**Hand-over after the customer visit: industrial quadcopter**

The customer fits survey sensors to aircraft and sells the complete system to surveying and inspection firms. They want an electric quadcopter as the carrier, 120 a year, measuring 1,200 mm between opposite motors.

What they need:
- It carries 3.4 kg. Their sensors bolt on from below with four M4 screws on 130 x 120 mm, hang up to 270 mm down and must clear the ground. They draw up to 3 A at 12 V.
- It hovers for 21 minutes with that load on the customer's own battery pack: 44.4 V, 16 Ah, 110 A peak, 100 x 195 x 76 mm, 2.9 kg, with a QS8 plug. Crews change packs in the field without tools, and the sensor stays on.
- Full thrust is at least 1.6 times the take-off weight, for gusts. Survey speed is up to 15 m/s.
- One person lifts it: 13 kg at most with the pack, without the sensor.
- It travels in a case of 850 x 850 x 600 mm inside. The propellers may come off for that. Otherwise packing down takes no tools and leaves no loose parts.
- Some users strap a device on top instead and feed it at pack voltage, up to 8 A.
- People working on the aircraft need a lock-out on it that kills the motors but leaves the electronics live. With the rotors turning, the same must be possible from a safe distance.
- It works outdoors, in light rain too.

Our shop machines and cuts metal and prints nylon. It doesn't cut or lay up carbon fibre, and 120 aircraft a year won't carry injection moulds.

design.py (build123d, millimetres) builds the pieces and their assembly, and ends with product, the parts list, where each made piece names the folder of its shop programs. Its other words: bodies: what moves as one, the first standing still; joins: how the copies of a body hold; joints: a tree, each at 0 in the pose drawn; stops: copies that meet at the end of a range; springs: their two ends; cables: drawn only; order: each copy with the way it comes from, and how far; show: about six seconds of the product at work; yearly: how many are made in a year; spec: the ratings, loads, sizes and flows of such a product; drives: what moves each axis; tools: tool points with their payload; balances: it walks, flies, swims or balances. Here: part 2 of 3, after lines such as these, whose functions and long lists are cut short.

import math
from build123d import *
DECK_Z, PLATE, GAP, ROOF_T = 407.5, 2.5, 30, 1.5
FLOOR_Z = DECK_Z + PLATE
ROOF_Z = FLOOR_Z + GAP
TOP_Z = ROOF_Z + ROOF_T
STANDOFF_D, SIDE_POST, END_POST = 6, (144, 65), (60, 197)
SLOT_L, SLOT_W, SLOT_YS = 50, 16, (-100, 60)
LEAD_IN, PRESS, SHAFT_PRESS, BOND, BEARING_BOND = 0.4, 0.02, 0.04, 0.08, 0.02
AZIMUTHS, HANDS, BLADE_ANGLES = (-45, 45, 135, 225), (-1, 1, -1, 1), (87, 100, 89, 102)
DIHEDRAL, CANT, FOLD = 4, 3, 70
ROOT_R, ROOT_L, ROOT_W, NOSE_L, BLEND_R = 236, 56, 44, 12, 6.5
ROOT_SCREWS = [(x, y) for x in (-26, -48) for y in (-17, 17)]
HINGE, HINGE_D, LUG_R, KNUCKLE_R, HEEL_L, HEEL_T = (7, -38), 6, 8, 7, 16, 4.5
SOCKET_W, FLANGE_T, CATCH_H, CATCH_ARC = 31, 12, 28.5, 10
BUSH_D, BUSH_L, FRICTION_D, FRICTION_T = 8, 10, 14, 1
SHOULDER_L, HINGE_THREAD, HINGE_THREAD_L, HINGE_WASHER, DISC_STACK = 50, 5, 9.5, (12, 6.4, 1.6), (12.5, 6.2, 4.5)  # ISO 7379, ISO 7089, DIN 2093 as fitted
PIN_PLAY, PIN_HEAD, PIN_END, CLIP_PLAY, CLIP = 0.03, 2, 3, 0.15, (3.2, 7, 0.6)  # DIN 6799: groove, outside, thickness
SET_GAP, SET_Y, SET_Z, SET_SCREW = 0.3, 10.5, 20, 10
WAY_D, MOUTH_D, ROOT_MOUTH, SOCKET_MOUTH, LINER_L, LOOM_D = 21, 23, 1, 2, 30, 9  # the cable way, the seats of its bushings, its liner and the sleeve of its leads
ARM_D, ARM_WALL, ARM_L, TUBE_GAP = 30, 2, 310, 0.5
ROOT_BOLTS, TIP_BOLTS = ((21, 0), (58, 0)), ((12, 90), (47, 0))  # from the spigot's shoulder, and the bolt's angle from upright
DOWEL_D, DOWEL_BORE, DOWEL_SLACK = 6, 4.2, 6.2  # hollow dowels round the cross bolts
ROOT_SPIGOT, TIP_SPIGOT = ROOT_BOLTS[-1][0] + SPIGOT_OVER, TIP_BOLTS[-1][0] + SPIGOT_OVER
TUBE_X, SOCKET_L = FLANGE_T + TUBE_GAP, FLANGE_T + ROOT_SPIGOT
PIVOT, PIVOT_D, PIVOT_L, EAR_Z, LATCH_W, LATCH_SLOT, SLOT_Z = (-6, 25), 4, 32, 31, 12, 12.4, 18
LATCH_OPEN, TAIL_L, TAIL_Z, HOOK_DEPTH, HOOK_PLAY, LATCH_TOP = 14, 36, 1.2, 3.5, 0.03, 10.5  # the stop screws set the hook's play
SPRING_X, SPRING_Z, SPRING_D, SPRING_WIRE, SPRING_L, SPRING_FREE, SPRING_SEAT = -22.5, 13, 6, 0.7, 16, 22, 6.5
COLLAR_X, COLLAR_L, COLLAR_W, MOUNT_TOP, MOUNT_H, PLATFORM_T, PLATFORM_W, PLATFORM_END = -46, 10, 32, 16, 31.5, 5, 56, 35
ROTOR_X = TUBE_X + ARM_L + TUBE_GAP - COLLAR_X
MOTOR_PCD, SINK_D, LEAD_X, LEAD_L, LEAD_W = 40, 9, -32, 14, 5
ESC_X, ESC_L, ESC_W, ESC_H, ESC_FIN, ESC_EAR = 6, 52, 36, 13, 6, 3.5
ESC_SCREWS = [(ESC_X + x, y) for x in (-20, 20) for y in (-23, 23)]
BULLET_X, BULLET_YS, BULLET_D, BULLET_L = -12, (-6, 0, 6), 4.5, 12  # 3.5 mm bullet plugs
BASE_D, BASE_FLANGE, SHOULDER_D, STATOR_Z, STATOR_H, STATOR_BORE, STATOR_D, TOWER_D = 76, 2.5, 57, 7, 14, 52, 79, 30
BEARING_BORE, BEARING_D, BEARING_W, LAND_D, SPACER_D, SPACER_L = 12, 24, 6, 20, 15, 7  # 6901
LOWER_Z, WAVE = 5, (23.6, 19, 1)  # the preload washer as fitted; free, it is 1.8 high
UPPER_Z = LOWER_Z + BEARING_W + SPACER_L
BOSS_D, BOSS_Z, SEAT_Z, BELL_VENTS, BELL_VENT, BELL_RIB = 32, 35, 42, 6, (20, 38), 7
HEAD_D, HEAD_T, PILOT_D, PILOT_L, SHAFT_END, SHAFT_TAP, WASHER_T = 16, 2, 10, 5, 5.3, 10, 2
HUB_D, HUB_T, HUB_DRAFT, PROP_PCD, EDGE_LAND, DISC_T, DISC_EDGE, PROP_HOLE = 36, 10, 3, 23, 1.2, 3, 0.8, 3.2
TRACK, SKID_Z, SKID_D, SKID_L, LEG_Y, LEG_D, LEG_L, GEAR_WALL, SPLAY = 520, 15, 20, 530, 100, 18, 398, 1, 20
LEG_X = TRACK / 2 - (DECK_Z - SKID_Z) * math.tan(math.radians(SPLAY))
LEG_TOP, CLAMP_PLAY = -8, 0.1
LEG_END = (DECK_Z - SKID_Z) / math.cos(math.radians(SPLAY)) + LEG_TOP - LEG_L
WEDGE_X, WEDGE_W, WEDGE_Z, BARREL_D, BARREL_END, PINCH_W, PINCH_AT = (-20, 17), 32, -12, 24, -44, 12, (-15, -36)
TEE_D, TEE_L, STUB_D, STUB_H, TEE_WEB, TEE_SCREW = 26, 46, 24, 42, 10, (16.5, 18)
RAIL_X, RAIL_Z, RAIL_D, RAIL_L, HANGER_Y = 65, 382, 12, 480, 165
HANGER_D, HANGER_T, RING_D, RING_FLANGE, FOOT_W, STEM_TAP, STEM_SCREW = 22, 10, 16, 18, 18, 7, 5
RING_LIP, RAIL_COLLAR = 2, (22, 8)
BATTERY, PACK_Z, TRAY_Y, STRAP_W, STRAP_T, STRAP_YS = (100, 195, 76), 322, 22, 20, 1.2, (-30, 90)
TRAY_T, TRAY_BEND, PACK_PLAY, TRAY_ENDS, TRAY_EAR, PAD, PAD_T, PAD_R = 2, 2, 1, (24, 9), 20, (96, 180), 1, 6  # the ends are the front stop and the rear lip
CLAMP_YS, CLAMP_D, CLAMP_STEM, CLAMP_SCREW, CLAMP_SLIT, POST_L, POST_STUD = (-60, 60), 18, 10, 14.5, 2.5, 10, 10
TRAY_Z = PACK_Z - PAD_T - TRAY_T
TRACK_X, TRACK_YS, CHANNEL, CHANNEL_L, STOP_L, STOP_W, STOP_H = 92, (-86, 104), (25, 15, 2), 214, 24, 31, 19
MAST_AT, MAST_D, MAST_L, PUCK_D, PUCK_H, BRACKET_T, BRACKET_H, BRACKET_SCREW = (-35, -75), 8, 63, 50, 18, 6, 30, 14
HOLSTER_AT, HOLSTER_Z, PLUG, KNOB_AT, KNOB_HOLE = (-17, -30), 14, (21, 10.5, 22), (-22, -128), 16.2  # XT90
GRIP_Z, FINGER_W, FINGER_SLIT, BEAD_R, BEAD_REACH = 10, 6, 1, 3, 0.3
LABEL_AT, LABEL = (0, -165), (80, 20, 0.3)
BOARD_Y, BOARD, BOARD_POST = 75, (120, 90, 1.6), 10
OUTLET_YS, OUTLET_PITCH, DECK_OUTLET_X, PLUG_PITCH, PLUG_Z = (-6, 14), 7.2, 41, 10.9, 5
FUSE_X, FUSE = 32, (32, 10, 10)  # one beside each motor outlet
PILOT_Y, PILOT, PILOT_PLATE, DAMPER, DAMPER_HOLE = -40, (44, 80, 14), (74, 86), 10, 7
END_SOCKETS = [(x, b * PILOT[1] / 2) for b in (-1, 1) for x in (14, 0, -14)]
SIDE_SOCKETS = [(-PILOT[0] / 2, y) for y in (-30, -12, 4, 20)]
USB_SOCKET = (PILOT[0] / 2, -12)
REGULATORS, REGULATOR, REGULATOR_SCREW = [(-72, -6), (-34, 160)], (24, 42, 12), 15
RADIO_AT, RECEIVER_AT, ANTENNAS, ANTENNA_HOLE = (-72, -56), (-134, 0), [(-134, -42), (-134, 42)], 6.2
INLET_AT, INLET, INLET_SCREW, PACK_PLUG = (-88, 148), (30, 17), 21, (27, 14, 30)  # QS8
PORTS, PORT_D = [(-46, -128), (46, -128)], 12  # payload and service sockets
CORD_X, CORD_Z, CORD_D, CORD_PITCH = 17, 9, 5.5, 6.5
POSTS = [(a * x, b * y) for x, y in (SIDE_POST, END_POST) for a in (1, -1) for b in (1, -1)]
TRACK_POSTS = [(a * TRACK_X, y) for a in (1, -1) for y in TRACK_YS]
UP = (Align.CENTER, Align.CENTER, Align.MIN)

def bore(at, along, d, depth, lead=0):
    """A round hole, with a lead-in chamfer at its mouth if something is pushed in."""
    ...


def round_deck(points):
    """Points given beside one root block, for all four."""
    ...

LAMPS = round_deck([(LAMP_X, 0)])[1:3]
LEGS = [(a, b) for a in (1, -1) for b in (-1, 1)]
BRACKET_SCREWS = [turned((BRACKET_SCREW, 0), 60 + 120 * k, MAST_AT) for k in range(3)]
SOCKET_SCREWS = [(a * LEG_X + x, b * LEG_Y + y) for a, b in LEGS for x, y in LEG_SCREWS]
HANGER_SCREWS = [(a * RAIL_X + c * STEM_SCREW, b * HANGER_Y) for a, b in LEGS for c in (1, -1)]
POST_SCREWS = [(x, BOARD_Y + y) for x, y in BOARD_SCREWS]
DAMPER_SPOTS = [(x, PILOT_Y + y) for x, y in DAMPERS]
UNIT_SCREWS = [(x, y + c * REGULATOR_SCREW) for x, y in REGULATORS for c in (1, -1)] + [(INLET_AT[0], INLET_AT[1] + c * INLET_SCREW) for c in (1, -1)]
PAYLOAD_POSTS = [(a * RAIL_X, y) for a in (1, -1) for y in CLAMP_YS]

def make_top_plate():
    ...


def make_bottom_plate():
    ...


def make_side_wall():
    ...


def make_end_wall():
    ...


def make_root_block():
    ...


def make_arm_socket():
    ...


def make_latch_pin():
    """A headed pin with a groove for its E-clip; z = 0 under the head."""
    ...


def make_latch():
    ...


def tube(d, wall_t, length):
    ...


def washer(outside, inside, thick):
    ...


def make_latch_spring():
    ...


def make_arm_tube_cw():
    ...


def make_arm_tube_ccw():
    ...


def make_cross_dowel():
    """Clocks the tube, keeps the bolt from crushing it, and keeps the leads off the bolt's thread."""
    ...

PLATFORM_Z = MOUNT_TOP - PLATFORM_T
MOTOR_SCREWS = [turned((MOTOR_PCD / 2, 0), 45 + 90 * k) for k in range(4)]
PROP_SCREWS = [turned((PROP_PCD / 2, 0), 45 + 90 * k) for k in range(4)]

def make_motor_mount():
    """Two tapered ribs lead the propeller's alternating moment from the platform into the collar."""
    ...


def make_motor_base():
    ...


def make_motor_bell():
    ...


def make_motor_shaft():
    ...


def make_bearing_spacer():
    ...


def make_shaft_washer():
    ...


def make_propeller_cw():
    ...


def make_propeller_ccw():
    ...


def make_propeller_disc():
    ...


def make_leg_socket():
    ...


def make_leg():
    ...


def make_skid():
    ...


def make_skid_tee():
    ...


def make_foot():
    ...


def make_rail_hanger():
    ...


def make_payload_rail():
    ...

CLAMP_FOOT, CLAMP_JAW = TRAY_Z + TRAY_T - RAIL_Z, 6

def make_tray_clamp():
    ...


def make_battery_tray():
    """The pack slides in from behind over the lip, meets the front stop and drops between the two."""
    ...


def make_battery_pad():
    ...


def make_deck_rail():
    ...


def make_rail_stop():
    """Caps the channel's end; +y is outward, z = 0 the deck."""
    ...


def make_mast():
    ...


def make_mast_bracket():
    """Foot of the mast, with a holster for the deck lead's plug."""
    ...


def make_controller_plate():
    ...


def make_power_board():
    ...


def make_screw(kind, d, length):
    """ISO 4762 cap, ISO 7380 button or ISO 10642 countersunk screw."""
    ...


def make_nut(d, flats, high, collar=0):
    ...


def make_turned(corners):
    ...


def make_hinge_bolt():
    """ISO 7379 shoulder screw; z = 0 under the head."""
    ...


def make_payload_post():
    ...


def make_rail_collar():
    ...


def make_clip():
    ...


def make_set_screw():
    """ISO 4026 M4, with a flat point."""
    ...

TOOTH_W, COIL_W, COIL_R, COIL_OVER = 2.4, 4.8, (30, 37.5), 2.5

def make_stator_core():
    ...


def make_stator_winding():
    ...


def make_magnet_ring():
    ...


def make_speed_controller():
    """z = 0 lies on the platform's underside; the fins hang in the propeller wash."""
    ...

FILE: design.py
def make_case(size, corner=2, screws=(), sockets=()):
    """A boxed unit, with tapped holes underneath and sockets at (x, y) half way up its sides."""
    with BuildPart() as case:
        with BuildSketch():
            RectangleRounded(*size[:2], corner)
        extrude(amount=size[2])
        chamfer(case.faces().sort_by(Axis.Z)[-1].edges(), min(corner / 2, 2))
        for x, y in screws:
            bore((x, y, 0), (0, 0, 1), 3, 5)
        for x, y in sockets:
            with Locations((x, y, size[2] / 2)):
                Box(6, 6, 4, mode=Mode.SUBTRACT)
    return case.part


def make_battery_socket():
    with BuildPart() as socket:
        with BuildSketch():
            RectangleRounded(2 * INLET_SCREW + 9, INLET[1] + 3, 4)
        extrude(amount=5)
        with BuildSketch(Plane.XY.offset(-PLATE - 6)):
            RectangleRounded(*INLET, 3)
            RectangleRounded(PACK_PLUG[0] - 2 * PRESS, PACK_PLUG[1] - 2 * PRESS, 2, mode=Mode.SUBTRACT)
        extrude(amount=PLATE + 6)
        for c in (1, -1):
            bore((c * INLET_SCREW, 0, 0), (0, 0, 1), 3, 5)
    return socket.part


def make_strap():
    high = TRAY_T + PAD_T + BATTERY[2]
    with BuildPart() as strap:
        with BuildSketch(Plane.XZ):
            with Locations((0, high / 2)):
                RectangleRounded(BATTERY[0] + 2 * STRAP_T, high + 2 * STRAP_T, STRAP_T)
                Rectangle(BATTERY[0], high, mode=Mode.SUBTRACT)
        extrude(amount=STRAP_W / 2, both=True)
    return strap.part


def make_slot_grommet(leads=()):
    """Closes a slot in the roof, but for the leads that pass it."""
    with BuildPart() as grommet:
        for z, high, over in ((-1, 1, 3), (0, ROOF_T, 0), (ROOF_T, 1, 3)):
            with BuildSketch(Plane.XY.offset(z)):
                SlotOverall(SLOT_L + over, SLOT_W + over)
                if z < ROOF_T:
                    SlotOverall(SLOT_L - 3, SLOT_W - 3, mode=Mode.SUBTRACT)
            extrude(amount=high)
        for x, y in leads:
            bore((x, y, ROOF_T), (0, 0, 1), CORD_D, 1)
    return grommet.part


def make_lead_grommet():
    with BuildPart() as grommet:
        for z, high, over in ((-1, 1, 1.6), (0, PLATFORM_T + BASE_FLANGE, 0.2)):
            with BuildSketch(Plane.XY.offset(z)):
                SlotOverall(LEAD_L + over, LEAD_W + over, rotation=90)
                SlotOverall(LEAD_L - 2, LEAD_W - 2, rotation=90, mode=Mode.SUBTRACT)
            extrude(amount=high)
    return grommet.part


def make_bushing(inside=WAY_D - 3, length=6, grip=0.1):
    r, flange = WAY_D / 2 + grip, WAY_D / 2 + 0.5
    return make_turned([(inside / 2, -length), (r - LEAD_IN, -length), (r, LEAD_IN - length), (r, 0), (flange, 0), (flange, 0.8), (inside / 2, 0.8, 0.5)])


def make_cord_clamp():
    with BuildPart() as clamp:
        Box(14, 22, 2, align=UP)
        Box(6, CORD_PITCH + CORD_D + 4, CORD_Z + 5, align=UP)
        for b in (1, -1):
            bore((-3, b * CORD_PITCH / 2, CORD_Z), (1, 0, 0), CORD_D, 6)
    return clamp.part


def make_plug():
    """XT90 housing, with a grip groove in each wide face."""
    with BuildPart() as plug:
        add(make_case(PLUG))
        with Locations(*[(0, b * PLUG[1] / 2, GRIP_Z) for b in (1, -1)]):
            Box(12, 1.4, 3, mode=Mode.SUBTRACT)
    return plug.part


def make_lamp():
    return make_turned([(0, -8), (4, -8), (4, 0), (7.5, 0), (7.5, 4), (6.5, 4), (6.5, 28, 6), (0, 28)])


def make_antenna():
    return make_turned([(0, 7), (3, 7), (3, 0), (4.5, 0), (4.5, -14), (3.5, -18), (3, -68, 2.5), (0, -68)])


def make_port():
    r = PORT_D / 2
    return make_turned([(0, 10), (r, 10), (r, 0), (r + 2, 0), (r + 2, -2), (r + 1, -2), (r + 1, -9, 1), (0, -9)])


def make_stop_knob():
    return make_turned([(0, -20), (7, -20), (7, -10), (8, -10), (8, 0), (9.5, 0), (9.5, 4), (6, 5), (6, 9), (11, 10), (11, 18, 6), (0, 18)])


def make_warning_label():
    with BuildPart() as label:
        with BuildSketch():
            RectangleRounded(*LABEL[:2], 3)
        extrude(amount=LABEL[2])
    return label.part


def make_satellite_receiver():
    seat = MAST_D / 2 + 0.05
    return make_turned([(0, 0), (seat, 0), (seat, -10), (seat + 3, -10), (seat + 3, -2), (PUCK_D / 2, -2, 2), (PUCK_D / 2 - 1, PUCK_H - 4, 6), (0, PUCK_H - 2)])


RAIL_GRIP = RAIL_D / 2 - 0.2


def make_rail_ring():
    a, b = HANGER_T / 2, HANGER_T / 2 + RING_LIP
    return make_turned([(RAIL_GRIP, -b), (RING_FLANGE / 2, -b), (RING_FLANGE / 2, -a), (RING_D / 2, -a), (RING_D / 2, a), (RING_FLANGE / 2, a), (RING_FLANGE / 2, b), (RAIL_GRIP, b)])


def make_rail_cap():
    return make_turned([(0, -2), (RAIL_D / 2 + 1.5, -2, 2), (RAIL_D / 2 + 1.5, 16), (RAIL_GRIP, 16), (RAIL_GRIP, 0), (0, 0)])


def make_damper():
    """A hollow ball with a wall of 0.8, and a necked button at each end."""
    neck, top = DAMPER_HOLE / 2, DAMPER + PLATE
    return make_turned([(2.5, -PLATE - 1.2), (5, -PLATE - 1.2), (5, -PLATE), (neck, -PLATE), (neck, 0), (5, 0), (5, 1), (7.4, DAMPER / 2, 5), (5, DAMPER - 1), (5, DAMPER), (neck, DAMPER), (neck, top),
                        (5, top), (5, top + 1.2), (2.5, top + 1.2), (2.5, DAMPER - 1), (4.1, DAMPER - 1), (6.5, DAMPER / 2, 4.2), (4.1, 1), (2.5, 1)])


# ---------------------------------------------------------------- places
FLIP = Rot(180, 0, 0)
ALONG_Y = Rot(-90, 0, 0)
ROOTS = [Rot(0, 0, a) * Pos(ROOT_R, 0, FLOOR_Z + GAP / 2) for a in AZIMUTHS]
ARMS = [root * Rot(0, -DIHEDRAL, 0) for root in ROOTS]
TIPS = [arm * Pos(ROTOR_X, 0, 0) * Rot(hand * CANT, 0, 0) for arm, hand in zip(ARMS, HANDS)]
MOTORS = [tip * Pos(0, 0, MOUNT_TOP) for tip in TIPS]
ROTORS = [motor * Rot(0, 0, a) for motor, a in zip(MOTORS, BLADE_ANGLES)]
HINGES = [root * Pos(HINGE[0], 0, HINGE[1]) * ALONG_Y for root in ROOTS]
LATCHES = [root * Pos(PIVOT[0], 0, PIVOT[1]) for root in ROOTS]
CROSSES = [place for arm, tip in zip(ARMS, TIPS) for place in (*[arm * Pos(FLANGE_T + x, 0, 0) * Rot(a, 0, 0) for x, a in ROOT_BOLTS],
                                                               *[tip * Pos(COLLAR_X - x, 0, 0) * Rot(a, 0, 0) for x, a in TIP_BOLTS])]
NUT_SIDES = [hinge * FLIP * Pos(0, 0, ROOT_W / 2) for hinge in HINGES]
SOCKETS = [Pos(a * LEG_X, b * LEG_Y, DECK_Z) * Rot(0, 0, 90 - 90 * a) * Rot(0, -SPLAY, 0) for a, b in LEGS]
TEES = [socket * Pos(0, 0, LEG_TOP - LEG_L - LEG_END) for socket in SOCKETS]
TEE_BOLTS = [tee * Pos(0, b * TEE_SCREW[0], TEE_SCREW[1]) * Rot(0, 90, 0) for tee in TEES for b in (1, -1)]
HANGERS = [Pos(a * RAIL_X, b * HANGER_Y, RAIL_Z) for a, b in LEGS]
CLAMPS = [Pos(a * RAIL_X, y, RAIL_Z) * Rot(0, 0, 90 - 90 * a) for a in (1, -1) for y in CLAMP_YS]
PILOT_Z = FLOOR_Z + DAMPER + PLATE
BOARD_Z = FLOOR_Z + BOARD_POST
HOLSTER = (MAST_AT[0] + HOLSTER_AT[0], MAST_AT[1] + HOLSTER_AT[1], TOP_Z + HOLSTER_Z)
PUCK_Z = TOP_Z + BRACKET_T + MAST_L
CORD_HOLES = [(CORD_X - 23, b * CORD_PITCH / 2) for b in (1, -1)]

if __name__ == "__main__":
    side_wall, end_wall, root_block, arm_socket, latch = make_side_wall(), make_end_wall(), make_root_block(), make_arm_socket(), make_latch()
    latch_spring, cross_dowel, motor_mount, motor_base, motor_bell = make_latch_spring(), make_cross_dowel(), make_motor_mount(), make_motor_base(), make_motor_bell()
    motor_shaft, spacer, shaft_washer, disc = make_motor_shaft(), make_bearing_spacer(), make_shaft_washer(), make_propeller_disc()
    tube_cw, tube_ccw, propeller_cw, propeller_ccw = make_arm_tube_cw(), make_arm_tube_ccw(), make_propeller_cw(), make_propeller_ccw()
    leg_socket, leg, skid, skid_tee, foot = make_leg_socket(), make_leg(), make_skid(), make_skid_tee(), make_foot()
    hanger, payload_rail, tray_clamp, deck_rail, rail_stop = make_rail_hanger(), make_payload_rail(), make_tray_clamp(), make_deck_rail(), make_rail_stop()
    core, winding, magnet_ring, esc = make_stator_core(), make_stator_winding(), make_magnet_ring(), make_speed_controller()
    lead_grommet, bushing, sleeve_grommet, liner = make_lead_grommet(), make_bushing(), make_bushing(LOOM_D), make_bushing(length=LINER_L, grip=PRESS)
    inner_ring, outer_ring, wave = tube(15.8, 1.9, BEARING_W), tube(BEARING_D, 3.9, BEARING_W), washer(*WAVE)
    latch_pin, latch_clip, set_screw = make_latch_pin(), make_clip(), make_set_screw()
    hinge_bolt, hinge_washer, disc_stack = make_hinge_bolt(), washer(*HINGE_WASHER), washer(*DISC_STACK)
    bush, friction_washer = washer(BUSH_D + 2 * PRESS, HINGE_D + PRESS, BUSH_L), washer(FRICTION_D, HINGE_D + 0.2, FRICTION_T)
    standoff, board_post, payload_post, rail_collar = tube(STANDOFF_D, 1.5, GAP), tube(STANDOFF_D, 1.5, BOARD_POST), make_payload_post(), make_rail_collar()
    rail_ring, rail_cap, strap, damper, lamp, antenna = make_rail_ring(), make_rail_cap(), make_strap(), make_damper(), make_lamp(), make_antenna()
    regulator, port = make_case(REGULATOR, screws=[(0, REGULATOR_SCREW), (0, -REGULATOR_SCREW)]), make_port()
    pilot = make_case(PILOT, 4, sockets=[*END_SOCKETS, *SIDE_SOCKETS, USB_SOCKET])
    motor_fuse = make_case(FUSE)
    m3x6, m3x8, m3x12, m3x20, m4x8, m4x10, m4x40 = [make_screw("button", d, length) for d, length in ((3, 6), (3, 8), (3, 12), (3, 20), (4, 8), (4, 10), (4, 40))]
    cap3x12, cap3x16, cap4x12, sunk4x12 = [make_screw(*size) for size in (("cap", 3, 12), ("cap", 3, 16), ("cap", 4, 12), ("sunk", 4, 12))]
    nut3, nut4, nut5, nut6, nut8, nut12 = [make_nut(*size) for size in ((3, 5.5, 2.4, 4), (4, 7, 3.2, 5), (5, 8, 4.7, 6.2), (6, 10, 3), (8, 13, 4), (12, 18, 6))]
    assembly = Compound(children=[
        Pos(0, 0, DECK_Z) * make_bottom_plate(),  # Bottom plate-1
        Pos(0, 0, ROOF_Z) * make_top_plate(),  # Top plate-1
        *[Pos(0, 0, FLOOR_Z) * Rot(0, 0, a) * side_wall for a in (0, 180)],  # Side wall
        *[Pos(0, 0, FLOOR_Z) * Rot(0, 0, a) * end_wall for a in (0, 180)],  # End wall
        *[Pos(x, y, FLOOR_Z) * standoff for x, y in POSTS + TRACK_POSTS],  # Standoff
        *[Pos(x, y, DECK_Z) * FLIP * m3x8 for x, y in POSTS + TRACK_POSTS],  # Floor screw
        *[Pos(x, y, TOP_Z) * m3x8 for x, y in POSTS],  # Roof screw
        *[root * root_block for root in ROOTS],  # Root block
        *[Pos(x, y, DECK_Z) * FLIP * m4x10 for x, y in round_deck(ROOT_SCREWS)],  # Lower root screw
        *[Pos(x, y, TOP_Z) * m4x10 for x, y in round_deck(ROOT_SCREWS)],  # Upper root screw
        *[root * Pos(-ROOT_MOUTH, 0, 0) * Rot(0, 90, 0) * liner for root in ROOTS],  # Root bushing
        *[hinge * Pos(0, 0, ROOT_W / 2 + HINGE_WASHER[2]) * hinge_bolt for hinge in HINGES],  # Hinge bolt
        *[place * hinge_washer for hinge, side in zip(HINGES, NUT_SIDES) for place in (hinge * Pos(0, 0, ROOT_W / 2), side * Pos(0, 0, DISC_STACK[2]))],  # Hinge washer
        *[side * disc_stack for side in NUT_SIDES],  # Disc spring stack
        *[side * Pos(0, 0, DISC_STACK[2] + HINGE_WASHER[2]) * nut5 for side in NUT_SIDES],  # Hinge nut
        *[place * latch for place in LATCHES],  # Latch
        *[place * ALONG_Y * Pos(0, 0, PIVOT_L / 2) * latch_pin for place in LATCHES],  # Latch pin
        *[place * ALONG_Y * FLIP * Pos(0, 0, PIVOT_L / 2 + CLIP_PLAY + 0.025) * Rot(0, 0, 180) * latch_clip for place in LATCHES],  # Latch clip
        *[root * Pos(SPRING_X, 0, SPRING_Z) * latch_spring for root in ROOTS],  # Latch spring
        *[arm * arm_socket for arm in ARMS],  # Arm socket
        *[root * Pos(SET_SCREW, b * SET_Y, SET_Z) * Rot(0, 90, 0) * set_screw for root in ROOTS for b in (1, -1)],  # Stop screw
        *[hinge * Rot(a, 0, 0) * Pos(0, 0, SOCKET_W / 2 - BUSH_L) * bush for hinge in HINGES for a in (0, 180)],  # Hinge bush
        *[hinge * Rot(a, 0, 0) * Pos(0, 0, SOCKET_W / 2) * friction_washer for hinge in HINGES for a in (0, 180)],  # Friction washer
        *[arm * Pos(SOCKET_MOUTH, 0, 0) * Rot(0, -90, 0) * sleeve_grommet for arm in ARMS],  # Sleeve grommet
        *[arm * Pos(TUBE_X, 0, 0) * tube_cw for arm in ARMS[::2]],  # CW arm tube
        *[arm * Pos(TUBE_X, 0, 0) * tube_ccw for arm in ARMS[1::2]],  # CCW arm tube
        *[place * FLIP * Pos(0, 0, -ARM_D / 2) * cross_dowel for place in CROSSES],  # Cross dowel
        *[place * Pos(0, 0, ARM_D / 2) * m4x40 for place in CROSSES],  # Cross bolt
        *[place * FLIP * Pos(0, 0, ARM_D / 2) * nut4 for place in CROSSES],  # Cross nut
        *[tip * motor_mount for tip in TIPS],  # Motor mount
        *[tip * Pos(COLLAR_X + COLLAR_L, 0, 0) * Rot(0, 90, 0) * bushing for tip in TIPS],  # End bushing
        *[tip * Pos(0, 0, PLATFORM_Z) * esc for tip in TIPS],  # Speed controller
        *[tip * Pos(x, y, PLATFORM_Z - ESC_EAR) * FLIP * m3x8 for tip in TIPS for x, y in ESC_SCREWS],  # Controller screw
        *[tip * Pos(x, y, PLATFORM_Z) * FLIP * sunk4x12 for tip in TIPS for x, y in MOTOR_SCREWS],  # Motor screw
        *[tip * Pos(LEAD_X, 0, PLATFORM_Z) * lead_grommet for tip in TIPS],  # Lead grommet
        *[motor * motor_base for motor in MOTORS],  # Motor base
        *[motor * core for motor in MOTORS],  # Stator core
        *[motor * winding for motor in MOTORS],  # Stator winding
        *[motor * Pos(0, 0, z) * outer_ring for motor in MOTORS for z in (LOWER_Z, UPPER_Z)],  # Bearing outer ring
        *[motor * Pos(0, 0, UPPER_Z - WAVE[2]) * wave for motor in MOTORS],  # Preload washer
        *[rotor * Pos(0, 0, z) * inner_ring for rotor in ROTORS for z in (LOWER_Z, UPPER_Z)],  # Bearing inner ring
        *[rotor * Pos(0, 0, z + BEARING_W) * spacer for rotor in ROTORS for z in (LOWER_Z, UPPER_Z)],  # Bearing spacer
        *[rotor * magnet_ring for rotor in ROTORS],  # Magnet ring
        *[rotor * motor_bell for rotor in ROTORS],  # Motor bell
        *[rotor * motor_shaft for rotor in ROTORS],  # Motor shaft
        *[rotor * Pos(0, 0, LOWER_Z - WASHER_T) * shaft_washer for rotor in ROTORS],  # Shaft washer
        *[rotor * Pos(0, 0, LOWER_Z - WASHER_T) * FLIP * m4x10 for rotor in ROTORS],  # Shaft screw
        *[rotor * Pos(0, 0, SEAT_Z + HUB_T / 2) * propeller_cw for rotor in ROTORS[::2]],  # CW propeller
        *[rotor * Pos(0, 0, SEAT_Z + HUB_T / 2) * propeller_ccw for rotor in ROTORS[1::2]],  # CCW propeller
        *[rotor * Pos(0, 0, SEAT_Z + HUB_T) * disc for rotor in ROTORS],  # Propeller disc
        *[rotor * Pos(x, y, SEAT_Z + HUB_T + DISC_T) * m3x20 for rotor in ROTORS for x, y in PROP_SCREWS],  # Propeller screw
        *[socket * leg_socket for socket in SOCKETS],  # Leg socket
        *[Pos(x, y, FLOOR_Z) * m4x8 for x, y in SOCKET_SCREWS],  # Socket screw
        *[socket * Pos(PINCH_AT[0], PINCH_W / 2, PINCH_AT[1]) * ALONG_Y * cap4x12 for socket in SOCKETS],  # Pinch screw
        *[socket * Pos(0, 0, LEG_TOP - LEG_L) * leg for socket in SOCKETS],  # Leg
        *[tee * skid_tee for tee in TEES],  # Skid tee
        *[place * Pos(0, 0, TEE_WEB / 2) * cap3x16 for place in TEE_BOLTS],  # Tee screw
        *[place * FLIP * Pos(0, 0, TEE_WEB / 2) * nut3 for place in TEE_BOLTS],  # Tee nut
        *[Pos(a * TRACK / 2, -SKID_L / 2, SKID_Z) * ALONG_Y * skid for a in (1, -1)],  # Skid
        *[Pos(a * TRACK / 2, b * SKID_L / 2, SKID_Z) * Rot(90 * b, 0, 0) * foot for a, b in LEGS],  # Foot
        *[place * hanger for place in HANGERS],  # Rail hanger
        *[Pos(x, y, FLOOR_Z) * m3x8 for x, y in HANGER_SCREWS],  # Hanger screw
        *[place * ALONG_Y * rail_ring for place in HANGERS],  # Rail grommet
        *[Pos(a * RAIL_X, -RAIL_L / 2, RAIL_Z) * ALONG_Y * payload_rail for a in (1, -1)],  # Payload rail
        *[Pos(a * RAIL_X, b * (HANGER_Y + HANGER_T / 2 + RING_LIP), RAIL_Z) * Rot(0, 0, 90 - 90 * b) * ALONG_Y * rail_collar for a, b in LEGS],  # Rail collar
        *[Pos(a * RAIL_X, b * RAIL_L / 2, RAIL_Z) * Rot(90 * b, 0, 0) * rail_cap for a, b in LEGS],  # Rail cap
        *[place * tray_clamp for place in CLAMPS],  # Tray clamp
        *[place * Pos(CLAMP_SCREW, 0, -CLAMP_JAW) * FLIP * cap3x12 for place in CLAMPS],  # Clamp screw
        Pos(0, 0, TRAY_Z) * make_battery_tray(),  # Battery tray-1
        *[Pos(x, y, TRAY_Z) * payload_post for x, y in PAYLOAD_POSTS],  # Payload post
        Pos(0, TRAY_Y, TRAY_Z + TRAY_T) * make_battery_pad(),  # Battery pad-1
        Pos(0, TRAY_Y, PACK_Z) * make_case(BATTERY, 4),  # Battery-1
        *[Pos(0, y, TRAY_Z) * strap for y in STRAP_YS],  # Battery strap
        Pos(*INLET_AT, FLOOR_Z) * Rot(0, 0, 90) * make_battery_socket(),  # Battery socket-1
        Pos(*INLET_AT, FLOOR_Z) * Rot(0, 0, 90) * FLIP * make_case(PACK_PLUG),  # Battery plug-1
        *[Pos(x, y, DECK_Z) * FLIP * m3x6 for x, y in POST_SCREWS + UNIT_SCREWS],  # Unit screw
        *[Pos(x, y, FLOOR_Z) * board_post for x, y in POST_SCREWS],  # Board standoff
        Pos(0, BOARD_Y, BOARD_Z) * make_power_board(),  # Power board-1
        *[Pos(a * FUSE_X, BOARD_Y + y, BOARD_Z + BOARD[2]) * motor_fuse for a in (1, -1) for y in OUTLET_YS],  # Motor fuse
        *[Pos(x, y, BOARD_Z + BOARD[2]) * m3x6 for x, y in POST_SCREWS],  # Board screw
        *[Pos(x, y, FLOOR_Z) * damper for x, y in DAMPER_SPOTS],  # Damper
        Pos(0, PILOT_Y, PILOT_Z - PLATE) * make_controller_plate(),  # Controller plate-1
        Pos(0, PILOT_Y, PILOT_Z) * pilot,  # Flight controller-1
        Pos(*REGULATORS[0], FLOOR_Z) * regulator,  # Avionics regulator-1
        Pos(*REGULATORS[1], FLOOR_Z) * regulator,  # Payload regulator-1
        Pos(*RADIO_AT, FLOOR_Z) * make_case((24, 40, 11)),  # Telemetry radio-1
        Pos(*RECEIVER_AT, FLOOR_Z) * make_case((18, 36, 9)),  # Receiver-1
        Pos(CORD_X, SLOT_YS[0], FLOOR_Z) * make_cord_clamp(),  # Cord clamp-1
        Pos(*PORTS[0], DECK_Z) * port,  # Payload socket-1
        Pos(*PORTS[1], DECK_Z) * port,  # Service socket-1
        *[Pos(x, y, FLOOR_Z) * nut12 for x, y in PORTS],  # Port nut
        *[Pos(x, y, DECK_Z) * antenna for x, y in ANTENNAS],  # Antenna
        *[Pos(x, y, FLOOR_Z) * nut6 for x, y in ANTENNAS],  # Antenna nut
        *[Pos(x, y, DECK_Z) * FLIP * lamp for x, y in LAMPS],  # Tail lamp
        *[Pos(x, y, FLOOR_Z) * nut8 for x, y in LAMPS],  # Lamp nut
        Pos(0, SLOT_YS[0], ROOF_Z) * make_slot_grommet(CORD_HOLES),  # Slot grommet-1
        Pos(0, SLOT_YS[1], ROOF_Z) * make_slot_grommet(),  # Blind grommet-1
        *[Pos(a * TRACK_X, sum(TRACK_YS) / 2, TOP_Z) * deck_rail for a in (1, -1)],  # Deck rail
        *[Pos(x, y, TOP_Z) * Rot(0, 0, 180 * (y < 0)) * rail_stop for x, y in TRACK_POSTS],  # Rail stop
        *[Pos(x, y, TOP_Z + CHANNEL[2] + 2) * cap3x12 for x, y in TRACK_POSTS],  # Rail screw
        Pos(*MAST_AT, TOP_Z) * make_mast_bracket(),  # Mast bracket-1
        *[Pos(x, y, TOP_Z + BRACKET_T) * m3x12 for x, y in BRACKET_SCREWS],  # Bracket screw
        *[Pos(x, y, ROOF_Z) * FLIP * nut3 for x, y in BRACKET_SCREWS],  # Bracket nut
        Pos(*MAST_AT, TOP_Z + BRACKET_T) * make_mast(),  # Mast-1
        Pos(*MAST_AT, PUCK_Z) * make_satellite_receiver(),  # Satellite receiver-1
        Pos(*HOLSTER) * Rot(0, 0, 90) * make_plug(),  # Deck plug-1
        Pos(*KNOB_AT, TOP_Z) * make_stop_knob(),  # Stop button-1
        Pos(*KNOB_AT, ROOF_Z) * FLIP * make_nut(16, 19, 4),  # Stop button nut-1
        Pos(*LABEL_AT, TOP_Z) * make_warning_label(),  # Warning label-1
    ])


# ---------------------------------------------------------------- product
def spot(place, x=0, y=0, z=0):
    return [round(v, 3) for v in (place * Pos(x, y, z)).position]


def way(place, x=0, y=0, z=0):
    return [round(v, 6) for v in (place * Pos(x, y, z)).position - place.position]


def copies(name, count, group=0):
    """The names of one group of copies, where each group has so many."""
    return [f"{name}-{group * count + n + 1}" for n in range(count)]


def made(name, material, finish, **more):
    return {name: {"folder": name.lower().replace(" ", "_"), "material": material, "finish": finish, **more}}


def bought(name, what, finish="blackened steel", **more):
    return {name: {"bought": what, "finish": finish, **more}}


def thread(d, pitch, start, end, male=False):
    return {"male": male, "d": d, "pitch": pitch, "from": list(start), "to": list(end)}


LAMINATE = "phenolic laminate"
TUBING = "aluminium 7075-T6"
SKIN = "aluminium 7075-T6"
ALLOY, BLACK, CARBON, NYLON = "aluminium 6061-T6", "black anodised", "#26272b plastic", "black plastic"
MOTOR_KIT = "frameless outrunner motor 7914, 36 slots 42 poles, 100 rpm/V, 44.4 V 1100 W"
PROPELLER = "carbon propeller 29.5 x 10 in, {}, balanced, 4,500 rpm at most, hub with 10 mm bore and four holes on 23 mm"
PORT_THREADS = [thread(PORT_D, 1, (0, 0, 0), (0, 0, 10), True)]
UNIT_THREADS = [thread(3, 0.5, (0, c * REGULATOR_SCREW, 0), (0, c * REGULATOR_SCREW, 5)) for c in (1, -1)]

pieces = {
    **made("Bottom plate", SKIN, BLACK), **made("Top plate", SKIN, BLACK), **made("Side wall", "PA12", NYLON), **made("End wall", "PA12", NYLON),
    **made("Root block", ALLOY, BLACK), **made("Arm socket", ALLOY, BLACK), **made("Latch", "aluminium 7075-T6", BLACK), **made("Motor mount", ALLOY, BLACK),
    **made("Latch pin", "stainless steel 303", "stainless steel"), **made("Latch spring", "stainless steel 304", "stainless steel"),
    **made("CW arm tube", TUBING, BLACK), **made("CCW arm tube", TUBING, BLACK), **made("Cross dowel", "aluminium 7075-T6", "aluminium"),
    **made("Motor base", "aluminium 7075-T6", BLACK), **made("Motor bell", "aluminium 7075-T6", BLACK), **made("Motor shaft", "stainless steel 420", "stainless steel"),
    **made("Bearing spacer", "stainless steel 303", "stainless steel"), **made("Shaft washer", "stainless steel 303", "stainless steel"),
    **made("Propeller disc", "aluminium 7075-T6", BLACK),
    **made("Leg socket", ALLOY, BLACK), **made("Leg", TUBING, BLACK), **made("Skid", TUBING, BLACK), **made("Skid tee", "PA12", NYLON), **made("Foot", "rubber EPDM", "black rubber"),
    **made("Rail hanger", ALLOY, BLACK), **made("Payload rail", TUBING, BLACK), **made("Tray clamp", ALLOY, BLACK), **made("Battery tray", "aluminium 5052-H32", BLACK),
    **made("Battery pad", "rubber EPDM", "black rubber"), **made("Deck rail", "aluminium 6063-T6", BLACK), **made("Rail stop", "PA12", NYLON), **made("Mast", TUBING, BLACK),
    **made("Mast bracket", "PA12", NYLON), **made("Controller plate", LAMINATE, CARBON), **made("Power board", "FR4", "green plastic"),
    **{name: {"bought": size, "finish": "blackened steel"} for size, names in {
        "ISO7380 M3x6": ("Unit screw", "Board screw"), "ISO7380 M3x8": ("Floor screw", "Roof screw", "Controller screw", "Hanger screw"),
        "ISO7380 M3x12": ("Bracket screw",), "ISO7380 M4x8": ("Socket screw",), "ISO7380 M4x10": ("Lower root screw", "Upper root screw", "Shaft screw"),
        "ISO7380 M4x40": ("Cross bolt",), "ISO4762 M3x12": ("Clamp screw", "Rail screw"), "ISO4762 M3x16": ("Tee screw",), "ISO7380 M3x20": ("Propeller screw",),
        "ISO4762 M4x12": ("Pinch screw",), "ISO10642 M4x12": ("Motor screw",), "ISO10511 M3": ("Tee nut", "Bracket nut"), "ISO10511 M4": ("Cross nut",),
        "ISO7040 M5": ("Hinge nut",), "ISO7089 M6": ("Hinge washer",), "ISO4035 M6x0.75": ("Antenna nut",), "ISO4035 M8x0.75": ("Lamp nut",), "ISO4035 M12x1": ("Port nut",),
        "DIN6799 3.2": ("Latch clip",), "ISO4026 M4x10": ("Stop screw",)}.items() for name in names},
    **bought("Bearing outer ring", "BEARING 6901", "steel"), **bought("Bearing inner ring", "BEARING 6901", "steel"),
    **bought("Preload washer", "wave spring washer for a 24 mm bearing, 1.8 free, 30 N at 1.0", "steel", material="spring steel", grams=0.3),
    **bought("CW propeller", PROPELLER.format("clockwise"), CARBON, material="carbon fibre", grams=100),
    **bought("CCW propeller", PROPELLER.format("anticlockwise"), CARBON, material="carbon fibre", grams=100),
    **bought("Stator core", MOTOR_KIT, "steel", material="steel", grams=140), **bought("Stator winding", MOTOR_KIT, "copper", material="copper", grams=75),
    **bought("Magnet ring", MOTOR_KIT, "black paint", material="steel", grams=105),
    **bought("Speed controller", "brushless speed controller 12S 60 A, sensorless, potted, opto-isolated input, with bullet sockets and adjustable current limits", BLACK, material="aluminium", grams=75),
    **bought("Hinge bush", "polymer plain bearing 6 x 8 x 10", "dark grey plastic", material="acetal (POM)", grams=0.3),
    **bought("Hinge bolt", "ISO 7379 shoulder screw 6 x 50, M5, class 12.9", material="steel", grams=15,
             threads=[thread(HINGE_THREAD, 0.8, (0, 0, -SHOULDER_L), (0, 0, -SHOULDER_L - HINGE_THREAD_L), True)]),

    **bought("Disc spring stack", "six disc springs DIN 2093 A 12.5, three nested twice, 4.8 free, 1,400 N at 4.5", material="spring steel", grams=3),
    **bought("Friction washer", "friction washer 14 x 6.2 x 1, ground lining, friction 0.35", "dark grey plastic", material="phenolic laminate", grams=0.2),
    **bought("Payload post", "hexagon standoff M4 x 10, male and female", "stainless steel", material="stainless steel 303", grams=3.5,
             threads=[thread(4, 0.7, (0, 0, 0), (0, 0, POST_STUD), True), thread(4, 0.7, (0, 0, -POST_L), (0, 0, -2))]),
    **bought("Rail collar", "slit clamping collar 12 x 22 x 8 with its screw", BLACK, material="aluminium", grams=6),
    **bought("Standoff", "round aluminium standoff M3 x 30, female both ends", BLACK, material="aluminium", grams=1.8, threads=[thread(3, 0.5, (0, 0, 0), (0, 0, GAP))]),
    **bought("Board standoff", "round aluminium standoff M3 x 10, female both ends", BLACK, material="aluminium", grams=0.6, threads=[thread(3, 0.5, (0, 0, 0), (0, 0, BOARD_POST))]),
    **bought("Damper", "hollow silicone damping ball for 7 mm holes, 10 mm gap, 0.3 N/mm", "black rubber", material="silicone", grams=0.7),
    **bought("Rail grommet", "rubber grommet 12 x 16 x 10", "black rubber", material="rubber", grams=2), **bought("Rail cap", "rubber end cap for 12 mm tube", "black rubber", material="rubber", grams=1.5),
    **bought("Slot grommet", "split oval rubber grommet 50 x 16 for two 5.5 mm leads", "black rubber", material="rubber", grams=2),
    **bought("Blind grommet", "oval blind rubber grommet 50 x 16", "black rubber", material="rubber", grams=2),
    **bought("Lead grommet", "split oval rubber cable grommet 14 x 5", "black rubber", material="rubber", grams=0.3),
    **bought("End bushing", "open rubber cable bushing for a 21 mm hole", "black rubber", material="rubber", grams=0.8),
    **bought("Root bushing", "flanged nylon cable bushing 18 x 21 x 30", NYLON, material="PA6", grams=3),
    **bought("Sleeve grommet", "rubber grommet for a 21 mm hole and a 9 mm sleeve", "black rubber", material="rubber", grams=2),
    **bought("Cord clamp", "self-adhesive cord clamp for two 5.5 mm leads", NYLON, material="PA6", grams=2),
    **bought("Battery", "semi-solid lithium battery pack 12S 44.4 V 16 Ah, 110 A peak, with protection circuit, fuse and thermistor", "dark grey plastic", material="PC", grams=2900),
    **bought("Battery strap", "hook and loop webbing strap 20 x 450", "black fabric", material="fabric", grams=9),
    **bought("Battery socket", "QS8 panel socket, 110 A continuous, with brass M3 inserts", NYLON, material="PA6", grams=24,
             threads=[thread(3, 0.5, (c * INLET_SCREW, 0, 0), (c * INLET_SCREW, 0, 5)) for c in (1, -1)]),
    **bought("Battery plug", "QS8 anti-spark plug, 110 A continuous", NYLON, material="PA6", grams=20),
    **bought("Deck plug", "XT90 cable plug with shrouded female contacts, 40 A", "#a01818 plastic", material="PA6", grams=9),
    **bought("Motor fuse", "telecom fuse 40 A, 60 V DC, 10 x 32, with solder pins, breaks 2,000 A", "grey plastic", material="phenolic laminate", grams=6),
    **bought("Warning label", "self-adhesive outdoor label 80 x 20, printed NEVER FLY OVER PEOPLE", "yellow plastic", material="PC", grams=1),
    **bought("Payload socket", "M12 panel socket with 8 pins and a cap, 12 V 4 A", NYLON, material="PA6", grams=10, threads=PORT_THREADS),
    **bought("Service socket", "USB-C panel socket with an M12 barrel and a cap", NYLON, material="PA6", grams=8, threads=PORT_THREADS),
    **bought("Flight controller", "flight controller 5 V 2.5 W with two inertial units, barometer and stop input", "dark grey plastic", material="ABS", grams=55),
    **bought("Avionics regulator", "DC-DC regulator 60 V to 5 V 5 A", BLACK, material="aluminium", grams=24, threads=UNIT_THREADS),
    **bought("Payload regulator", "DC-DC regulator 60 V to 12 V 5 A", BLACK, material="aluminium", grams=24, threads=UNIT_THREADS),
    **bought("Telemetry radio", "telemetry radio 920 MHz 5 V 1 W", NYLON, material="ABS", grams=18), **bought("Receiver", "control receiver 2.4 GHz 5 V 0.5 W with a switch output that holds its state when the link is lost", NYLON, material="ABS", grams=9),
    **bought("Antenna", "whip antenna, bulkhead mount M6", NYLON, material="TPE", grams=7, threads=[thread(6, 0.75, (0, 0, 0), (0, 0, 7), True)]),
    **bought("Tail lamp", "LED position lamp 12 V 1 W, red, M8 stud", "red plastic", material="PC", grams=8, threads=[thread(8, 0.75, (0, 0, 0), (0, 0, -8), True)]),
    **bought("Satellite receiver", "GNSS receiver with compass, 5 V 0.5 W, for an 8 mm mast", "dark grey plastic", material="ASA", grams=35),
    **bought("Stop button", "latching stop button 16 mm, two normally closed gold contacts, 60 V 1 A", "#c0281e plastic", material="PC", grams=14, threads=[thread(16, 1, (0, 0, 0), (0, 0, -10), True)]),
    **bought("Stop button nut", "panel nut M16 x 1", "steel", material="brass", grams=3, threads=[thread(16, 1, (0, 0, 0), (0, 0, 4))]),
}

X, Y, Z = [1, 0, 0], [0, 1, 0], [0, 0, 1]
BELOW, FORE, LEFT = [0, 0, -1], [0, -1, 0], [-1, 0, 0]
N = [1, 2, 3, 4]
TUBES = ["CW arm tube-1", "CCW arm tube-1", "CW arm tube-2", "CCW arm tube-2"]
PROPELLERS = [name.replace("arm tube", "propeller") for name in TUBES]


def each(k, **counts):
    """The copies of these pieces that belong to arm or leg k."""
    return [copy for name, count in counts.items() for copy in copies(name.replace("_", " "), count, k)]


bodies, joins, joints, stops, springs, drives = {"frame": []}, [], [], [], [], []
for k, n in enumerate(N):
    arm, rotor, catch, fold = f"arm {n}", f"rotor {n}", f"latch {n}", f"fold {n}"
    root, motor = ROOTS[k], MOTORS[k]
    bodies[arm] = [TUBES[k], *each(k, Arm_socket=1, Stop_screw=2, Hinge_bush=2, Friction_washer=2, Sleeve_grommet=1, Cross_dowel=4, Cross_bolt=4, Cross_nut=4, Motor_mount=1, Speed_controller=1,
                                   Controller_screw=4, Motor_screw=4, Lead_grommet=1, End_bushing=1, Motor_base=1, Stator_core=1, Stator_winding=1, Bearing_outer_ring=2, Preload_washer=1)]
    bodies[rotor] = [PROPELLERS[k], *each(k, Bearing_inner_ring=2, Bearing_spacer=2, Magnet_ring=1, Motor_bell=1, Motor_shaft=1, Shaft_washer=1, Shaft_screw=1, Propeller_disc=1, Propeller_screw=4)]
    bodies[catch] = [f"Latch-{n}"]
    # With its hinge an arm gives 70 N/mm at its rotor. On the deck the arms' modes lie at 31 to 44 Hz, about the rotors' 35 to 40 turns a second in hover, so bells and propellers are balanced.
    joins += [[TUBES[k], other, "glue"] for other in each(k, Arm_socket=1, Motor_mount=1, Cross_dowel=4)]
    joins += [[part, f"Arm socket-{n}", "press"] for part in each(k, Hinge_bush=2, Sleeve_grommet=1)] + [[part, f"Arm socket-{n}", "glue"] for part in each(k, Friction_washer=2)]
    # The lower bearing carries the thrust, and retaining compound holds its outer ring; the upper one slides in its seat on the preload washer. Threadlocker holds the shaft screw.
    joins += [[f"Bearing outer ring-{2 * n - 1}", f"Motor base-{n}", "glue"], [f"Shaft screw-{n}", f"Motor shaft-{n}", "glue"]]
    # Bell, shaft and magnet ring are balanced as one, to grade G 2.5, with balancing putty inside the rim.
    joins += [[f"Stator core-{n}", f"Motor base-{n}", "glue"], [f"Magnet ring-{n}", f"Motor bell-{n}", "glue"], [f"Motor shaft-{n}", f"Motor bell-{n}", "press"],
              [f"Latch clip-{n}", f"Latch pin-{n}", "snap"], [f"Root bushing-{n}", f"Root block-{n}", "press"], [f"Damper-{n}", "Bottom plate-1", "snap"], [f"Damper-{n}", "Controller plate-1", "snap"]]
    joins += [[grommet, f"Motor mount-{n}", "press"] for grommet in each(k, Lead_grommet=1, End_bushing=1)]
    # Thrust presses the two stop screws on the root block's face; the latch holds only the arm's weight. Past FOLD the motor would meet the skid.
    # The hinge nut and its disc springs draw the fork onto the friction washers with 1,100 N: 4 N m against the arm's 3.2, so an unlatched arm stays wherever it is put.
    # The propellers are turned across their arms before folding; the motors' cogging keeps them so.
    joints += [{"name": catch, "type": "hinge", "on": "frame", "moves": catch, "at": spot(LATCHES[k]), "axis": way(root, y=-1), "range": [0, LATCH_OPEN]},
               {"name": fold, "type": "hinge", "on": "frame", "moves": arm, "at": spot(HINGES[k]), "axis": way(root, y=1), "range": [0, FOLD], "after": {catch: LATCH_OPEN},
                "holds_by": [f"Latch-{n}", f"Arm socket-{n}"]},
               {"name": rotor, "type": "hinge", "on": arm, "moves": rotor, "at": spot(motor, z=UPPER_Z), "axis": way(motor, z=HANDS[k])}]
    stops += [{"joint": fold, "at": at, "between": [copy, f"Root block-{n}"]} for at, copy in ((0, f"Stop screw-{2 * n}"), (FOLD, f"Arm socket-{n}"))]
    stops += [{"joint": catch, "at": at, "between": [f"Latch-{n}", f"Root block-{n}"]} for at in (0, LATCH_OPEN)]
    springs += [{"copy": f"Latch spring-{n}", "from": ["frame", spot(root, SPRING_X, 0, SPRING_Z)], "to": [catch, spot(root, SPRING_X, 0, SPRING_Z + SPRING_L)]}]
    # 100 rpm/V is 0.095 N m/A: 16 A rated, 25 A peak, 3,500 rpm at most. The propeller gives 36 N at 2,370 rpm and 1.33 N m in hover, and 65 N at 3,180 rpm and peak torque.
    # Each speed controller is set to 25 A in the phases and 24 A at its input, which keeps the motor within its rating and the pack within its peak.
    drives += [{"joint": rotor, "by": [f"Stator core-{n}", f"Magnet ring-{n}"], "rated": 1.5, "peak": 2.4, "speed": 21000}]
    skid, rail = f"Skid-{k // 2 + 1}", f"Payload rail-{k // 2 + 1}"
    joins += [[f"Leg socket-{n}", f"Leg-{n}", "clamp"], [f"Skid tee-{n}", f"Leg-{n}", "clamp"], [f"Skid tee-{n}", skid, "clamp"], [f"Foot-{n}", skid, "press"],
              [f"Rail grommet-{n}", f"Rail hanger-{n}", "snap"], [f"Rail grommet-{n}", rail, "press"], [f"Rail cap-{n}", rail, "press"], [f"Tray clamp-{n}", rail, "clamp"],
              [f"Rail collar-{n}", rail, "clamp"]]
joins += [["Battery pad-1", "Battery tray-1", "glue"], ["Cord clamp-1", "Bottom plate-1", "glue"], ["Mast-1", "Mast bracket-1", "glue"], ["Satellite receiver-1", "Mast-1", "glue"],
          ["Deck plug-1", "Mast bracket-1", "snap"], ["Slot grommet-1", "Top plate-1", "snap"], ["Blind grommet-1", "Top plate-1", "snap"], ["Warning label-1", "Top plate-1", "glue"]]
joins += [[fuse, "Power board-1", "glue"] for fuse in copies("Motor fuse", 4)]  # soldered
# On its four damping balls the flight controller rides at 20 Hz, well under the rotors' speed.
joins += [["Flight controller-1", "Controller plate-1", "glue"], ["Telemetry radio-1", "Bottom plate-1", "glue"], ["Receiver-1", "Bottom plate-1", "glue"]]  # foam tape
joins += [["Battery plug-1", "Battery socket-1", "press"]]  # held by its sprung contacts and pulled by hand
joins += [[strap, other, "tie"] for strap in copies("Battery strap", 2) for other in ("Battery-1", "Battery tray-1")]  # drawn tight and shut by hook and loop
# Every other screw in a metal thread, the stop screws and propeller screws too, takes medium threadlocker.


def put(names, side=None, travel=30, **more):
    return {"put": [names] if isinstance(names, str) else names, **({"from": side, "travel": travel} if side else {}), **more}


def arm_steps(k):
    """One arm with its motor, built aside and pinned to its root."""
    n, arm, tip, motor, root = k + 1, ARMS[k], TIPS[k], MOTORS[k], ROOTS[k]
    up, down, out, back = way(motor, z=1), way(motor, z=-1), way(arm, 1), way(arm, -1)
    bearings, spacers = list(zip(each(k, Bearing_outer_ring=2), each(k, Bearing_inner_ring=2))), each(k, Bearing_spacer=2)
    bushes, linings, washers, side, other = each(k, Hinge_bush=2), each(k, Friction_washer=2), each(k, Hinge_washer=2), way(root, y=1), way(root, y=-1)
    crosses = zip(CROSSES[4 * k:], each(k, Cross_dowel=4), each(k, Cross_bolt=4), each(k, Cross_nut=4))
    return [{"group": f"bell {n}", "steps": [put(f"Motor bell-{n}"), put(f"Motor shaft-{n}", up, 45), put(spacers[1], down, 35), put(f"Magnet ring-{n}", down)]},
            {"group": f"motor {n}", "steps": [put(f"Motor base-{n}"), put(list(bearings[0]), down), put([spacers[0], f"Preload washer-{n}"], up), put(list(bearings[1]), up),
                                              put(each(k, Stator_core=1, Stator_winding=1), up), put(f"@bell {n}", up, 40), put(f"Shaft washer-{n}", down), put(f"Shaft screw-{n}", down)]},
            {"group": f"arm {n}", "steps": [put(TUBES[k]), put(f"Arm socket-{n}", back, 70), put(f"Motor mount-{n}", out, 60),
                                            *[step for place, dowel, bolt, nut in crosses for step in (put(dowel, way(place, z=1), 35), put(bolt, way(place, z=1), 45), put(nut, way(place, z=-1)))],
                                            put(bushes[0], side), put(bushes[1], other), put(linings[0], side), put(linings[1], other), put(f"Sleeve grommet-{n}", back, 12),
                                            put(f"@motor {n}", up), put(each(k, Motor_screw=4), down), put(f"Lead grommet-{n}", down), put(f"End bushing-{n}", out, 8),
                                            put(f"Speed controller-{n}", down), put(each(k, Controller_screw=4), down)]},
            put(f"Root bushing-{n}", way(root, 1), 50), put(f"@arm {n}", way(root, 1), 40), put(washers[0], side), put(f"Hinge bolt-{n}", side, 65), put(f"Disc spring stack-{n}", other),
            put(washers[1], other), put(f"Hinge nut-{n}", other), put(each(k, Stop_screw=2), way(root, 1), 14),
            put(f"Latch spring-{n}", Z), put(f"Latch-{n}", Z), put(f"Latch pin-{n}", side, 45), put(f"Latch clip-{n}", way(root, 1), 6)]


def gear_steps(side):
    """Two legs on one skid, pushed into their sockets."""
    legs, socket = (2 * side, 2 * side + 1), SOCKETS[2 * side]
    both = lambda **counts: [copy for k in legs for copy in each(k, **counts)]
    return [{"group": f"gear {side + 1}", "steps": [put(f"Skid-{side + 1}"), *[put(each(k, Skid_tee=1), [0, LEGS[k][1], 0], 200) for k in legs], put(both(Leg=1), way(socket, z=1), 40),
                                                    put(both(Tee_screw=2), way(socket, 1)), put(both(Tee_nut=2), way(socket, -1)), *[put(each(k, Foot=1), [0, LEGS[k][1], 0], 60) for k in legs]]},
            put(f"@gear {side + 1}", way(socket, z=-1), 45), put(both(Pinch_screw=1), way(socket, y=1))]


PACK_LIFT = TRAY_ENDS[1] - TRAY_T - PAD_T + 0.5
order = [
    put("Bottom plate-1"), put(copies("Leg socket", 4), BELOW), put(copies("Socket screw", 16), Z),
    *[step for k, n in enumerate(N) for step in ({"group": f"hanger {n}", "steps": [put(f"Rail hanger-{n}"), put(f"Rail grommet-{n}", Y, 15)]}, put(f"@hanger {n}", BELOW))],
    put(copies("Hanger screw", 8), Z), put([*copies("Tail lamp", 2), *copies("Antenna", 2), "Payload socket-1", "Service socket-1"], BELOW),
    put(copies("Lamp nut", 2) + copies("Antenna nut", 2) + copies("Port nut", 2), Z),
    put(copies("Root block", 4), Z, 60), put(copies("Lower root screw", 16), BELOW), put(copies("Standoff", 12), Z), put(copies("Floor screw", 12), BELOW),
    put([*copies("Board standoff", 4), "Avionics regulator-1", "Payload regulator-1", "Battery socket-1", "Telemetry radio-1", "Receiver-1", "Cord clamp-1"], Z),
    put(copies("Unit screw", 10), BELOW), {"group": "board", "steps": [put("Power board-1"), put(copies("Motor fuse", 4), Z)]}, put("@board", Z), put(copies("Board screw", 4), Z), put(copies("Damper", 4), Z, 10), put("Controller plate-1", Z, 10), put("Flight controller-1", Z),
    put(copies("Side wall", 2) + copies("End wall", 2), Z, 35),
    *gear_steps(0), *gear_steps(1), *[step for k in range(4) for step in arm_steps(k)],
    # the roof goes on after the arms; held 150 mm up, it lets the leads of satellite receiver and stop button be plugged in, and the deck lead pass its slot
    {"group": "roof", "steps": [put("Top plate-1"), put("Blind grommet-1", Z, 10), put("Warning label-1", Z, 10), put("Stop button-1", Z), put("Stop button nut-1", BELOW), put("Mast bracket-1", Z),
                                put(copies("Bracket screw", 3), Z), put(copies("Bracket nut", 3), BELOW), put("Mast-1", Z, 40), put("Satellite receiver-1", Z)]},
    put("@roof", Z, 150), put(copies("Upper root screw", 16) + copies("Roof screw", 8), Z), put("Slot grommet-1", Z, 10), put("Deck plug-1", Z, 16),
    put(copies("Deck rail", 2), Z), put(copies("Rail stop", 4), Z), put(copies("Rail screw", 4), Z),
    {"group": "tray", "steps": [put("Battery tray-1"), put("Battery pad-1", Z), put(copies("Tray clamp", 4), Z), put(copies("Payload post", 4), BELOW)]},
    put("@tray", BELOW, 50), put(copies("Payload rail", 2), FORE, RAIL_L), put(copies("Clamp screw", 4), BELOW),
    *[put(copies(name, 4)[k::2], side, 75) for name in ("Rail collar", "Rail cap") for k, side in enumerate((FORE, Y))],
    put("Battery-1", path=[[0, 0, PACK_LIFT], [0, 330, 0]]), put(copies("Battery strap", 2), in_place="tied"), put("Battery plug-1", BELOW),
    *[step for k in range(4) for step in (put(PROPELLERS[k], way(MOTORS[k], z=1)), put(each(k, Propeller_disc=1), way(MOTORS[k], z=1)), put(each(k, Propeller_screw=4), way(MOTORS[k], z=1)))],
]


def run(points, body="frame", place=Pos(), start=None, end=None):
    """Points along a cable's way, each with the direction between its neighbours; start and end are given where a plug sets them."""
    ways = [Vector(b) - Vector(a) for a, b in zip(points, points[1:])]
    ways = [Vector(start or ways[0]), *[a.normalized() + b.normalized() for a, b in zip(ways, ways[1:])], Vector(end or ways[-1])]
    return [[body, spot(place, *p), way(place, *v.normalized())] for p, v in zip(points, ways)]


def cable(d, colour, *runs):
    return {"d": d, "finish": f"{colour} plastic", "through": [point for part in runs for point in part]}


def pair(colour, apart, *runs):
    """A 22 AWG lead and its black return, side by side."""
    return [cable(1.3, shade, *[[[body, [v + side * 0.7 * step for v, step in zip(at, apart)], heading] for body, at, heading in part] for part in runs])
            for side, shade in ((1, colour), (-1, "black"))]


def beside(points, side):
    """A way that keeps its distance to the left of a middle line."""
    ways = [Vector(b[:2]) - Vector(a[:2]) for a, b in zip(points[:1] + points, points[1:] + points[-1:])]
    return [(x - side * v.normalized().Y, y + side * v.normalized().X, z) for (x, y, z), v in zip(points, ways)]


# Rails and leads
#   Pack bus, 44.4 V: the one battery, 35 A in hover and 108 A with every load at its peak; 8 AWG silicone leads and one QS8 plug, whose socket's leads are soldered into the power board.
#   Motor bus, 44.4 V: switched by the board's MOSFETs, after 0.45 s of precharge through 15 ohms; a 40 A fuse on the board, 14 AWG leads and an XT60 plug to each 60 A speed controller, each limited to 24 A.
#   Rotors 1 to 4: three 16 AWG phase leads with bullet plugs to each speed controller; no brake or encoder, the controller senses the windings. One sheathed signal pair each from the flight controller.
#   Motor cut: a switch on the transmitter opens the motor bus through the control receiver's own output. It is the stop while the rotors turn, and it is released last, from outside them.
#   Signals: motor cut and stop button each make the flight controller end the speed controllers' signals too, until it is armed at the transmitter. A lost link leaves the cut as it was.
#   Stop button: two normally closed contacts side by side on a latching plug; it keeps the motor bus open while people work on the aircraft, and leaves the avionics live. A break under 20 ms is bridged.
#   Deck lead, 44.4 V, 10 A: an outlet, fused on the board, for a load strapped to the deck rails; its plug is parked in the holster.
#   5 V, 5 A: the avionics regulator, fused on the board; flight controller, and through it satellite receiver, control receiver and telemetry radio. Its USB port is led to the service socket.
#   12 V, 5 A: the payload regulator, fused on the board; two tail lamps and the payload socket, which also has a signal link from the flight controller.
#   Pack voltage and current: divider and shunts on the board, to the flight controller, together with the stop button's state.
MIDDLE_Z, WIRE_Z, SOCKET_Z, MOUTH_X = FLOOR_Z + GAP / 2, BOARD_Z + BOARD[2] + PLUG_Z, PILOT_Z + PILOT[2] / 2, BOARD[0] / 2 + 1
BOARD_FRONT, BOARD_REAR, PILOT_SIDE, ESC_FACE = BOARD_Y - BOARD[1] / 2, BOARD_Y + BOARD[1] / 2, -PILOT[0] / 2 + 3, ESC_X - ESC_L / 2
LOOM_ENDS, BULLET_Z, PORT_Z = (-ROOT_L - 6, FLANGE_T), PLATFORM_Z - ESC_H - BULLET_L, DECK_Z + 10


def over_hinge(k, y, z):
    return run([(LOOM_ENDS[0], y, z), (-NOSE_L, y, z)], place=ROOTS[k]) + run([(SOCKET_MOUTH + 6, y, z), (LOOM_ENDS[1], y, z)], f"arm {k + 1}", ARMS[k])


def along_arm(k, at_root, at_tip, at_controller):
    """From the hinge past the dowels to the speed controller; each place is (y, z)."""
    arm, dowels = f"arm {k + 1}", [(FLANGE_T + ROOT_BOLTS[0][0] - DOWEL_D / 2, *at_root), (SOCKET_L, *at_root)]
    return run(dowels, arm, ARMS[k]) + run([(COLLAR_X - TIP_SPIGOT, *at_tip), (COLLAR_X - TIP_BOLTS[0][0] + DOWEL_D, *at_tip), (ESC_FACE, *at_controller)], arm, TIPS[k], X, X)


cables = []
for k, n in enumerate(N):
    arm, (a, b) = f"arm {n}", [(1, -1), (1, 1), (-1, 1), (-1, -1)][k]
    outlet = BOARD_Y + OUTLET_YS[b > 0]
    # Over the hinge the three leads are bound into a stiff spiral sleeve, which the socket's grommet grips. The fold draws it 47 mm out of the root's bushing on a radius of 38;
    # it is too stiff to bow between the closing faces, and pushes the leads back into their slack bows in the body.
    cables.append(cable(LOOM_D, "black", over_hinge(k, 0, 0)))
    bow = ([(104, 64, 0), (124, 32, 0), (92, -4, 0), (126, -42, 0), (112, -76, 0), (111, -100, 0)] if b < 0 else
           [(96, 76, 6), (106, 46, 7), (132, 52, 7), (113, 98, 1)])
    bow = [(a * x, y, WIRE_Z + up) for x, y, up in [(MOUTH_X, outlet, 0), (MOUTH_X + 16, outlet, 0), *bow]]
    for side, colour in ((1, "red"), (-1, "black")):
        cables.append(cable(3.6, colour, run(beside(bow, side * OUTLET_PITCH / 2), start=(a, 0, 0)), over_hinge(k, side * 1.8, -0.9), along_arm(k, (side * 5.5, -1), (side * 5, -5), (side * 10, 3))))
    end = PILOT_Y + b * (PILOT[1] / 2 - 3)
    bow = [(14, end, SOCKET_Z), (16, end + b * 10, SOCKET_Z + 1), *([(38, -96, 432), (58, -70, 434), (76, -68, 434), (80, -104, 434), (104, -110, 432)] if b < 0 else
                                                                     [(46, 22, 436), (78, 8, 437), (104, 16, 437), (116, 62, 438), (106, 98, 434)])]
    cables.append(cable(1.8, "grey", run([(a * x, y, z) for x, y, z in bow], start=(0, b, 0)), over_hinge(k, 0, 2), along_arm(k, (4.5, 5), (5, 5), (13, 7))))
    for y in BULLET_YS:
        cables.append(cable(2.4, "black", run([(BULLET_X, y, BULLET_Z), ((BULLET_X + LEAD_X) / 2, 0.75 * y, BULLET_Z - 10), (LEAD_X, y / 2, BULLET_Z)], arm, TIPS[k], BELOW, Z),
                            run([(LEAD_X, y / 2, PLATFORM_Z - 1), (LEAD_X, y / 2, MOUNT_TOP + STATOR_Z - COIL_OVER - 0.8)], arm, TIPS[k])))
